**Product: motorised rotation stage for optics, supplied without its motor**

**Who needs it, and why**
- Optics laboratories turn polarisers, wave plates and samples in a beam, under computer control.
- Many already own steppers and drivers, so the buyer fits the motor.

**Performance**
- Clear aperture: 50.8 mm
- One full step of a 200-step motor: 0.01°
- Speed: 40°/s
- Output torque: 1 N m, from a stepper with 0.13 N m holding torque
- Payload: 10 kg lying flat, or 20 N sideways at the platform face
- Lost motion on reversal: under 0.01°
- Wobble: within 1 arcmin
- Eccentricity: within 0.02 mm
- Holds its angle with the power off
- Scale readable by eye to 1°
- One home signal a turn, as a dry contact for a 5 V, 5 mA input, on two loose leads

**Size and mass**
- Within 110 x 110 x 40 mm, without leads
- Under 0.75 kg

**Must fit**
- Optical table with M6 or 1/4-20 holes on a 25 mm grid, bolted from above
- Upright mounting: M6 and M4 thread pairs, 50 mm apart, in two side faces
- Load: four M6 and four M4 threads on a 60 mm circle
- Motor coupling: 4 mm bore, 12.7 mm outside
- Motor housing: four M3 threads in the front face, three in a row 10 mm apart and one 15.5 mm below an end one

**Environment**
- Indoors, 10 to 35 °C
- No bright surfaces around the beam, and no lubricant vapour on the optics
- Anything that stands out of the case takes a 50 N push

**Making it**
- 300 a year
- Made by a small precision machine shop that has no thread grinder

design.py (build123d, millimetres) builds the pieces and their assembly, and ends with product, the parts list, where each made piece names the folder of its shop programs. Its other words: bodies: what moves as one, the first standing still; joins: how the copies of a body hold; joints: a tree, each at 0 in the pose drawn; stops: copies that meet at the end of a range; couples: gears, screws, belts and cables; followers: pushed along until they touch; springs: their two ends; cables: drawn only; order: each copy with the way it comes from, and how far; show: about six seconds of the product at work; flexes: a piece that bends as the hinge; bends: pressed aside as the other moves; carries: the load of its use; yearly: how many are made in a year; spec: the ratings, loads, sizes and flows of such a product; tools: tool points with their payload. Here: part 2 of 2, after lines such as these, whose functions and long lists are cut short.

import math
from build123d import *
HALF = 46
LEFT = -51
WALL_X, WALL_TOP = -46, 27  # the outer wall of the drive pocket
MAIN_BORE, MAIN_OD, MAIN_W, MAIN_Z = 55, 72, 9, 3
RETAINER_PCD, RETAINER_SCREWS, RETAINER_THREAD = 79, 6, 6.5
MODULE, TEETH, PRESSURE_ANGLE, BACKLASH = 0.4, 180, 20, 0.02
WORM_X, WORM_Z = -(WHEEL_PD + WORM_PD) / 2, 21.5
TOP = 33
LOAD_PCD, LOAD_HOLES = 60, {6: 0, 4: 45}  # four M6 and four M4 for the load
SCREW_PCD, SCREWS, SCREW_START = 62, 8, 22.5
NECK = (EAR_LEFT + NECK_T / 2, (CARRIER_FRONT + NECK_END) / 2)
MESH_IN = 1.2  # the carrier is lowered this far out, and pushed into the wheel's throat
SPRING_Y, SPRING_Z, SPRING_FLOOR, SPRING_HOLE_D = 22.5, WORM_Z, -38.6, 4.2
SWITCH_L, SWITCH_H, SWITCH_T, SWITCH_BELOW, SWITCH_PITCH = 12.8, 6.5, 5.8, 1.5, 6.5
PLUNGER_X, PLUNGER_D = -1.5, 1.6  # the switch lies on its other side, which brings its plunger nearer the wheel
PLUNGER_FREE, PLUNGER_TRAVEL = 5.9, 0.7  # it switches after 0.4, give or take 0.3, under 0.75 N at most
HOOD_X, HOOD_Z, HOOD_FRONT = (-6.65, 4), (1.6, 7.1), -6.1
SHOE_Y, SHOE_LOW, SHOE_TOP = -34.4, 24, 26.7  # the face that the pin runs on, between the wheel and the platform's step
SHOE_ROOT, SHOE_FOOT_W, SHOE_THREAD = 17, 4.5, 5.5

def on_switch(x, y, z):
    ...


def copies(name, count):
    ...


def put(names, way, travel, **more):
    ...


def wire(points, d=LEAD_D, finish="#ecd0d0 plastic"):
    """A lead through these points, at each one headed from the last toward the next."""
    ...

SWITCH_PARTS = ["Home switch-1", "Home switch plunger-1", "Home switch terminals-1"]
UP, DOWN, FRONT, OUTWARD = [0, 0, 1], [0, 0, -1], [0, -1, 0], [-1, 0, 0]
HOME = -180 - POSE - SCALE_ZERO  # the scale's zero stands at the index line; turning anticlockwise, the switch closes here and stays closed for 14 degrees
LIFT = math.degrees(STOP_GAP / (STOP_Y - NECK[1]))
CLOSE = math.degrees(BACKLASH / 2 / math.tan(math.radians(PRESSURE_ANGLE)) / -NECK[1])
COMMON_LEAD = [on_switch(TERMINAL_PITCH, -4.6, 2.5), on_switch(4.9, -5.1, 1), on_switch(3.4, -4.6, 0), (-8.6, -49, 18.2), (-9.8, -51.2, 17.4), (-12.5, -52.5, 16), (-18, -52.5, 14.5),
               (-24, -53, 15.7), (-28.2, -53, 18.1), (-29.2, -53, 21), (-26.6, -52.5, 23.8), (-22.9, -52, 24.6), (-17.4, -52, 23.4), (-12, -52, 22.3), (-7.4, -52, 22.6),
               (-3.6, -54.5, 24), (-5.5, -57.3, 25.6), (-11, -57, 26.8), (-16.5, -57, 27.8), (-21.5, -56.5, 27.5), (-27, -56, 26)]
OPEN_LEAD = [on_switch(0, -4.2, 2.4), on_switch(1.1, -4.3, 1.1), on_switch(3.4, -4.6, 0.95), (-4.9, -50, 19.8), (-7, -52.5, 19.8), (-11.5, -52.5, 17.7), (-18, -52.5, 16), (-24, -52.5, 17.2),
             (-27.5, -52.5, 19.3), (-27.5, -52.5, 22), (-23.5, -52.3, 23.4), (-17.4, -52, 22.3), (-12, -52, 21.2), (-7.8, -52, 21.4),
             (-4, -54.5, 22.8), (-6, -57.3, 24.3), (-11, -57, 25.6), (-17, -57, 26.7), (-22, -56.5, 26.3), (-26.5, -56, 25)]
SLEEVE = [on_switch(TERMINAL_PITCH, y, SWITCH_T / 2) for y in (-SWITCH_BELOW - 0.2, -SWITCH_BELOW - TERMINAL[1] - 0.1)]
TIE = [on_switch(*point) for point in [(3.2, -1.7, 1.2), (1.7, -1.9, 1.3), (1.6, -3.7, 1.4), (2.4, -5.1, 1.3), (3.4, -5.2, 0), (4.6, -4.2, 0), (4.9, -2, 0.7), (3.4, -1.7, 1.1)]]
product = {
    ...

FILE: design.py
    # The cam pin hangs from the platform in a transition fit, m6 in H7, so it is pressed in with retaining compound.
    "joins": [["Dowel-1", "Hub-1", "press"], ["Cam pin-1", "Platform-1", "press"], *[[ring, "Worm-1", "press"] for ring in copies("Worm bearing inner ring", 2)]],
    "joints": [
        {"name": "platform", "type": "hinge", "on": "frame", "moves": "rotor", "at": [0, 0, MAIN_Z + MAIN_W / 2], "axis": UP},
        {"name": "mesh", "type": "hinge", "on": "frame", "moves": "carrier", "at": [*NECK, WORM_Z], "axis": UP, "range": [-CLOSE, LIFT], "flexes": "Worm carrier-1"},
        {"name": "input", "type": "hinge", "on": "carrier", "moves": "worm", "at": [WORM_X, 0, WORM_Z], "axis": [0, 1, 0]},
        {"name": "lever", "type": "hinge", "on": "frame", "moves": "lever", "at": [SHOE_ROOT, SHOE_Y, SHOE_LOW], "axis": UP, "range": [0, 6], "flexes": "Switch shoe-1"},
        {"name": "plunger", "type": "slide", "on": "frame", "moves": "plunger", "at": on_switch(-PLUNGER_X, PLUNGER_FREE, SWITCH_T / 2), "axis": FRONT, "range": [0, PLUNGER_TRAVEL]},
    ],
    "stops": [{"joint": "mesh", "at": LIFT, "between": ["Worm carrier-1", "Stop screw-1"]}, {"joint": "mesh", "at": -CLOSE, "between": ["Worm-1", "Worm wheel-1"]}],
    # The worm drives the wheel and can't be driven back; the ratio is stated from the platform's side
    "couples": [{"follows": "input", "drive": "platform", "ratio": TEETH, "between": ["Worm-1", "Worm wheel-1"]}],
    # The shoe bows along its whole length while its pad stays on the plunger
    "followers": [{"joint": "lever", "between": ["Switch shoe-1", "Cam pin-1"], "toward": -1},
                  {"joint": "plunger", "between": ["Home switch plunger-1", "Switch shoe-1"], "toward": -1}],
    "bends": [["Switch shoe-1", "Home switch plunger-1"]],
    "springs": [{"copy": "Mesh spring-1", "from": ["carrier", [SPRING_FLOOR, SPRING_Y, SPRING_Z]], "to": ["frame", [WALL_X, SPRING_Y, SPRING_Z]]}],
    # The stage has no supply, motor or board of its own; the buyer couples a stepper to the input shaft.
    # Home switch: dry contact, 1 A, closed when pressed. The controller's limit input (5 V, 5 mA) reaches it by two leads, on COM and NO; NC is unused.
    # A sleeve covers the terminal beside the hood, and a cord ties both leads to the foot of the post, so that a pull doesn't reach the solder
    "cables": [wire(COMMON_LEAD), wire(OPEN_LEAD),
               wire([COMMON_LEAD[-1], (-33.5, -56, 25)], 0.6, "tin"), wire([OPEN_LEAD[-1], (-30.5, -56, 24)], 0.6, "tin"),
               wire(SLEEVE, 1.5, "black rubber"), wire(TIE, 0.25, "black plastic")],
    "order": [
        {"put": ["Body-1"]},
        {"group": "spindle", "steps": [{"put": ["Hub-1"]}, put(["Main bearing inner ring-1", "Main bearing balls-1", "Main bearing outer ring-1"], DOWN, 15), put("Ring nut-1", DOWN, 6)]},
        put("@spindle", DOWN, 28),
        put("Retainer-1", DOWN, 6),
        put(copies("Retainer screw", RETAINER_SCREWS), DOWN, 12),
        {"group": "shaft", "steps": [{"put": ["Worm-1"]}, put(["Worm bearing inner ring-1", "Worm bearing outer ring-1"], FRONT, 22),
                                     put(["Worm bearing inner ring-2", "Worm bearing outer ring-2"], [0, 1, 0], 8)]},
        {"group": "worm unit", "steps": [{"put": ["Worm carrier-1"]}, put("@shaft", FRONT, 66), put("Worm plug-1", FRONT, 28)]},
        put("Worm wheel-1", UP, 12),
        put("Dowel-1", UP, 18),
        {"put": ["@worm unit"], "path": [[-MESH_IN, 0, 0], [0, 0, 18]]},
        put("Pivot screw-1", UP, 24),
        put("Switch shoe-1", UP, 12),
        put("Shoe screw-1", UP, 14),
        {"group": "table", "steps": [{"put": ["Platform-1"]}, put("Cam pin-1", DOWN, 20)]},
        put("@table", UP, 18),
        put(copies("Platform screw", SCREWS), UP, 22),
        put("Mesh spring-1", OUTWARD, 16),
        put(["Preload screw-1", "Stop screw-1"], OUTWARD, 8),
        {"group": "home switch", "steps": [{"put": ["Switch holder-1"]}, put(SWITCH_PARTS, [0, 1, 0], 12), put(copies("Switch screw", 2), UP, 12)]},
        put("@home switch", FRONT, 18),
        put(copies("Holder screw", 2), FRONT, 10),
    ],
    "show": [{"move": {"platform": HOME - 4}, "seconds": 4.3, "steady": True}, {"move": {"platform": HOME}, "seconds": 0.4},
             {"move": {"platform": HOME + 30}, "seconds": 1}, {"move": {"platform": HOME + 60}, "seconds": 1}],
    "tools": [{"on": "Platform-1", "at": [0, 0, TOP], "payload_kg": 10}],
    "carries": [{"on": ["Platform-1"], "newtons": 100}],
    "spec": {"grams": 650, "volts": 5, "size": [HALF - LEFT, None, TOP],
             "mates": [["Platform-1", f"PCD {LOAD_PCD}"], ["Platform-1", "M6"], ["Platform-1", "M4"], ["Body-1", "M6"]],
             "work": [{"drive": "input", "by": "motor", "out": "platform", "travel": 2, "newtons": 1000, "rated": 130}],
             "loads": [{"joint": "platform", "newton_metres": 1}, {"on": "Platform-1", "newtons": 20, "way": [1, 0, 0], "at": [0, 0, TOP]},
                       {"on": "Switch holder-1", "newtons": 50, "way": [0, 1, 0], "at": on_switch(0, HOOD_FRONT, sum(HOOD_Z) / 2)}]},
}
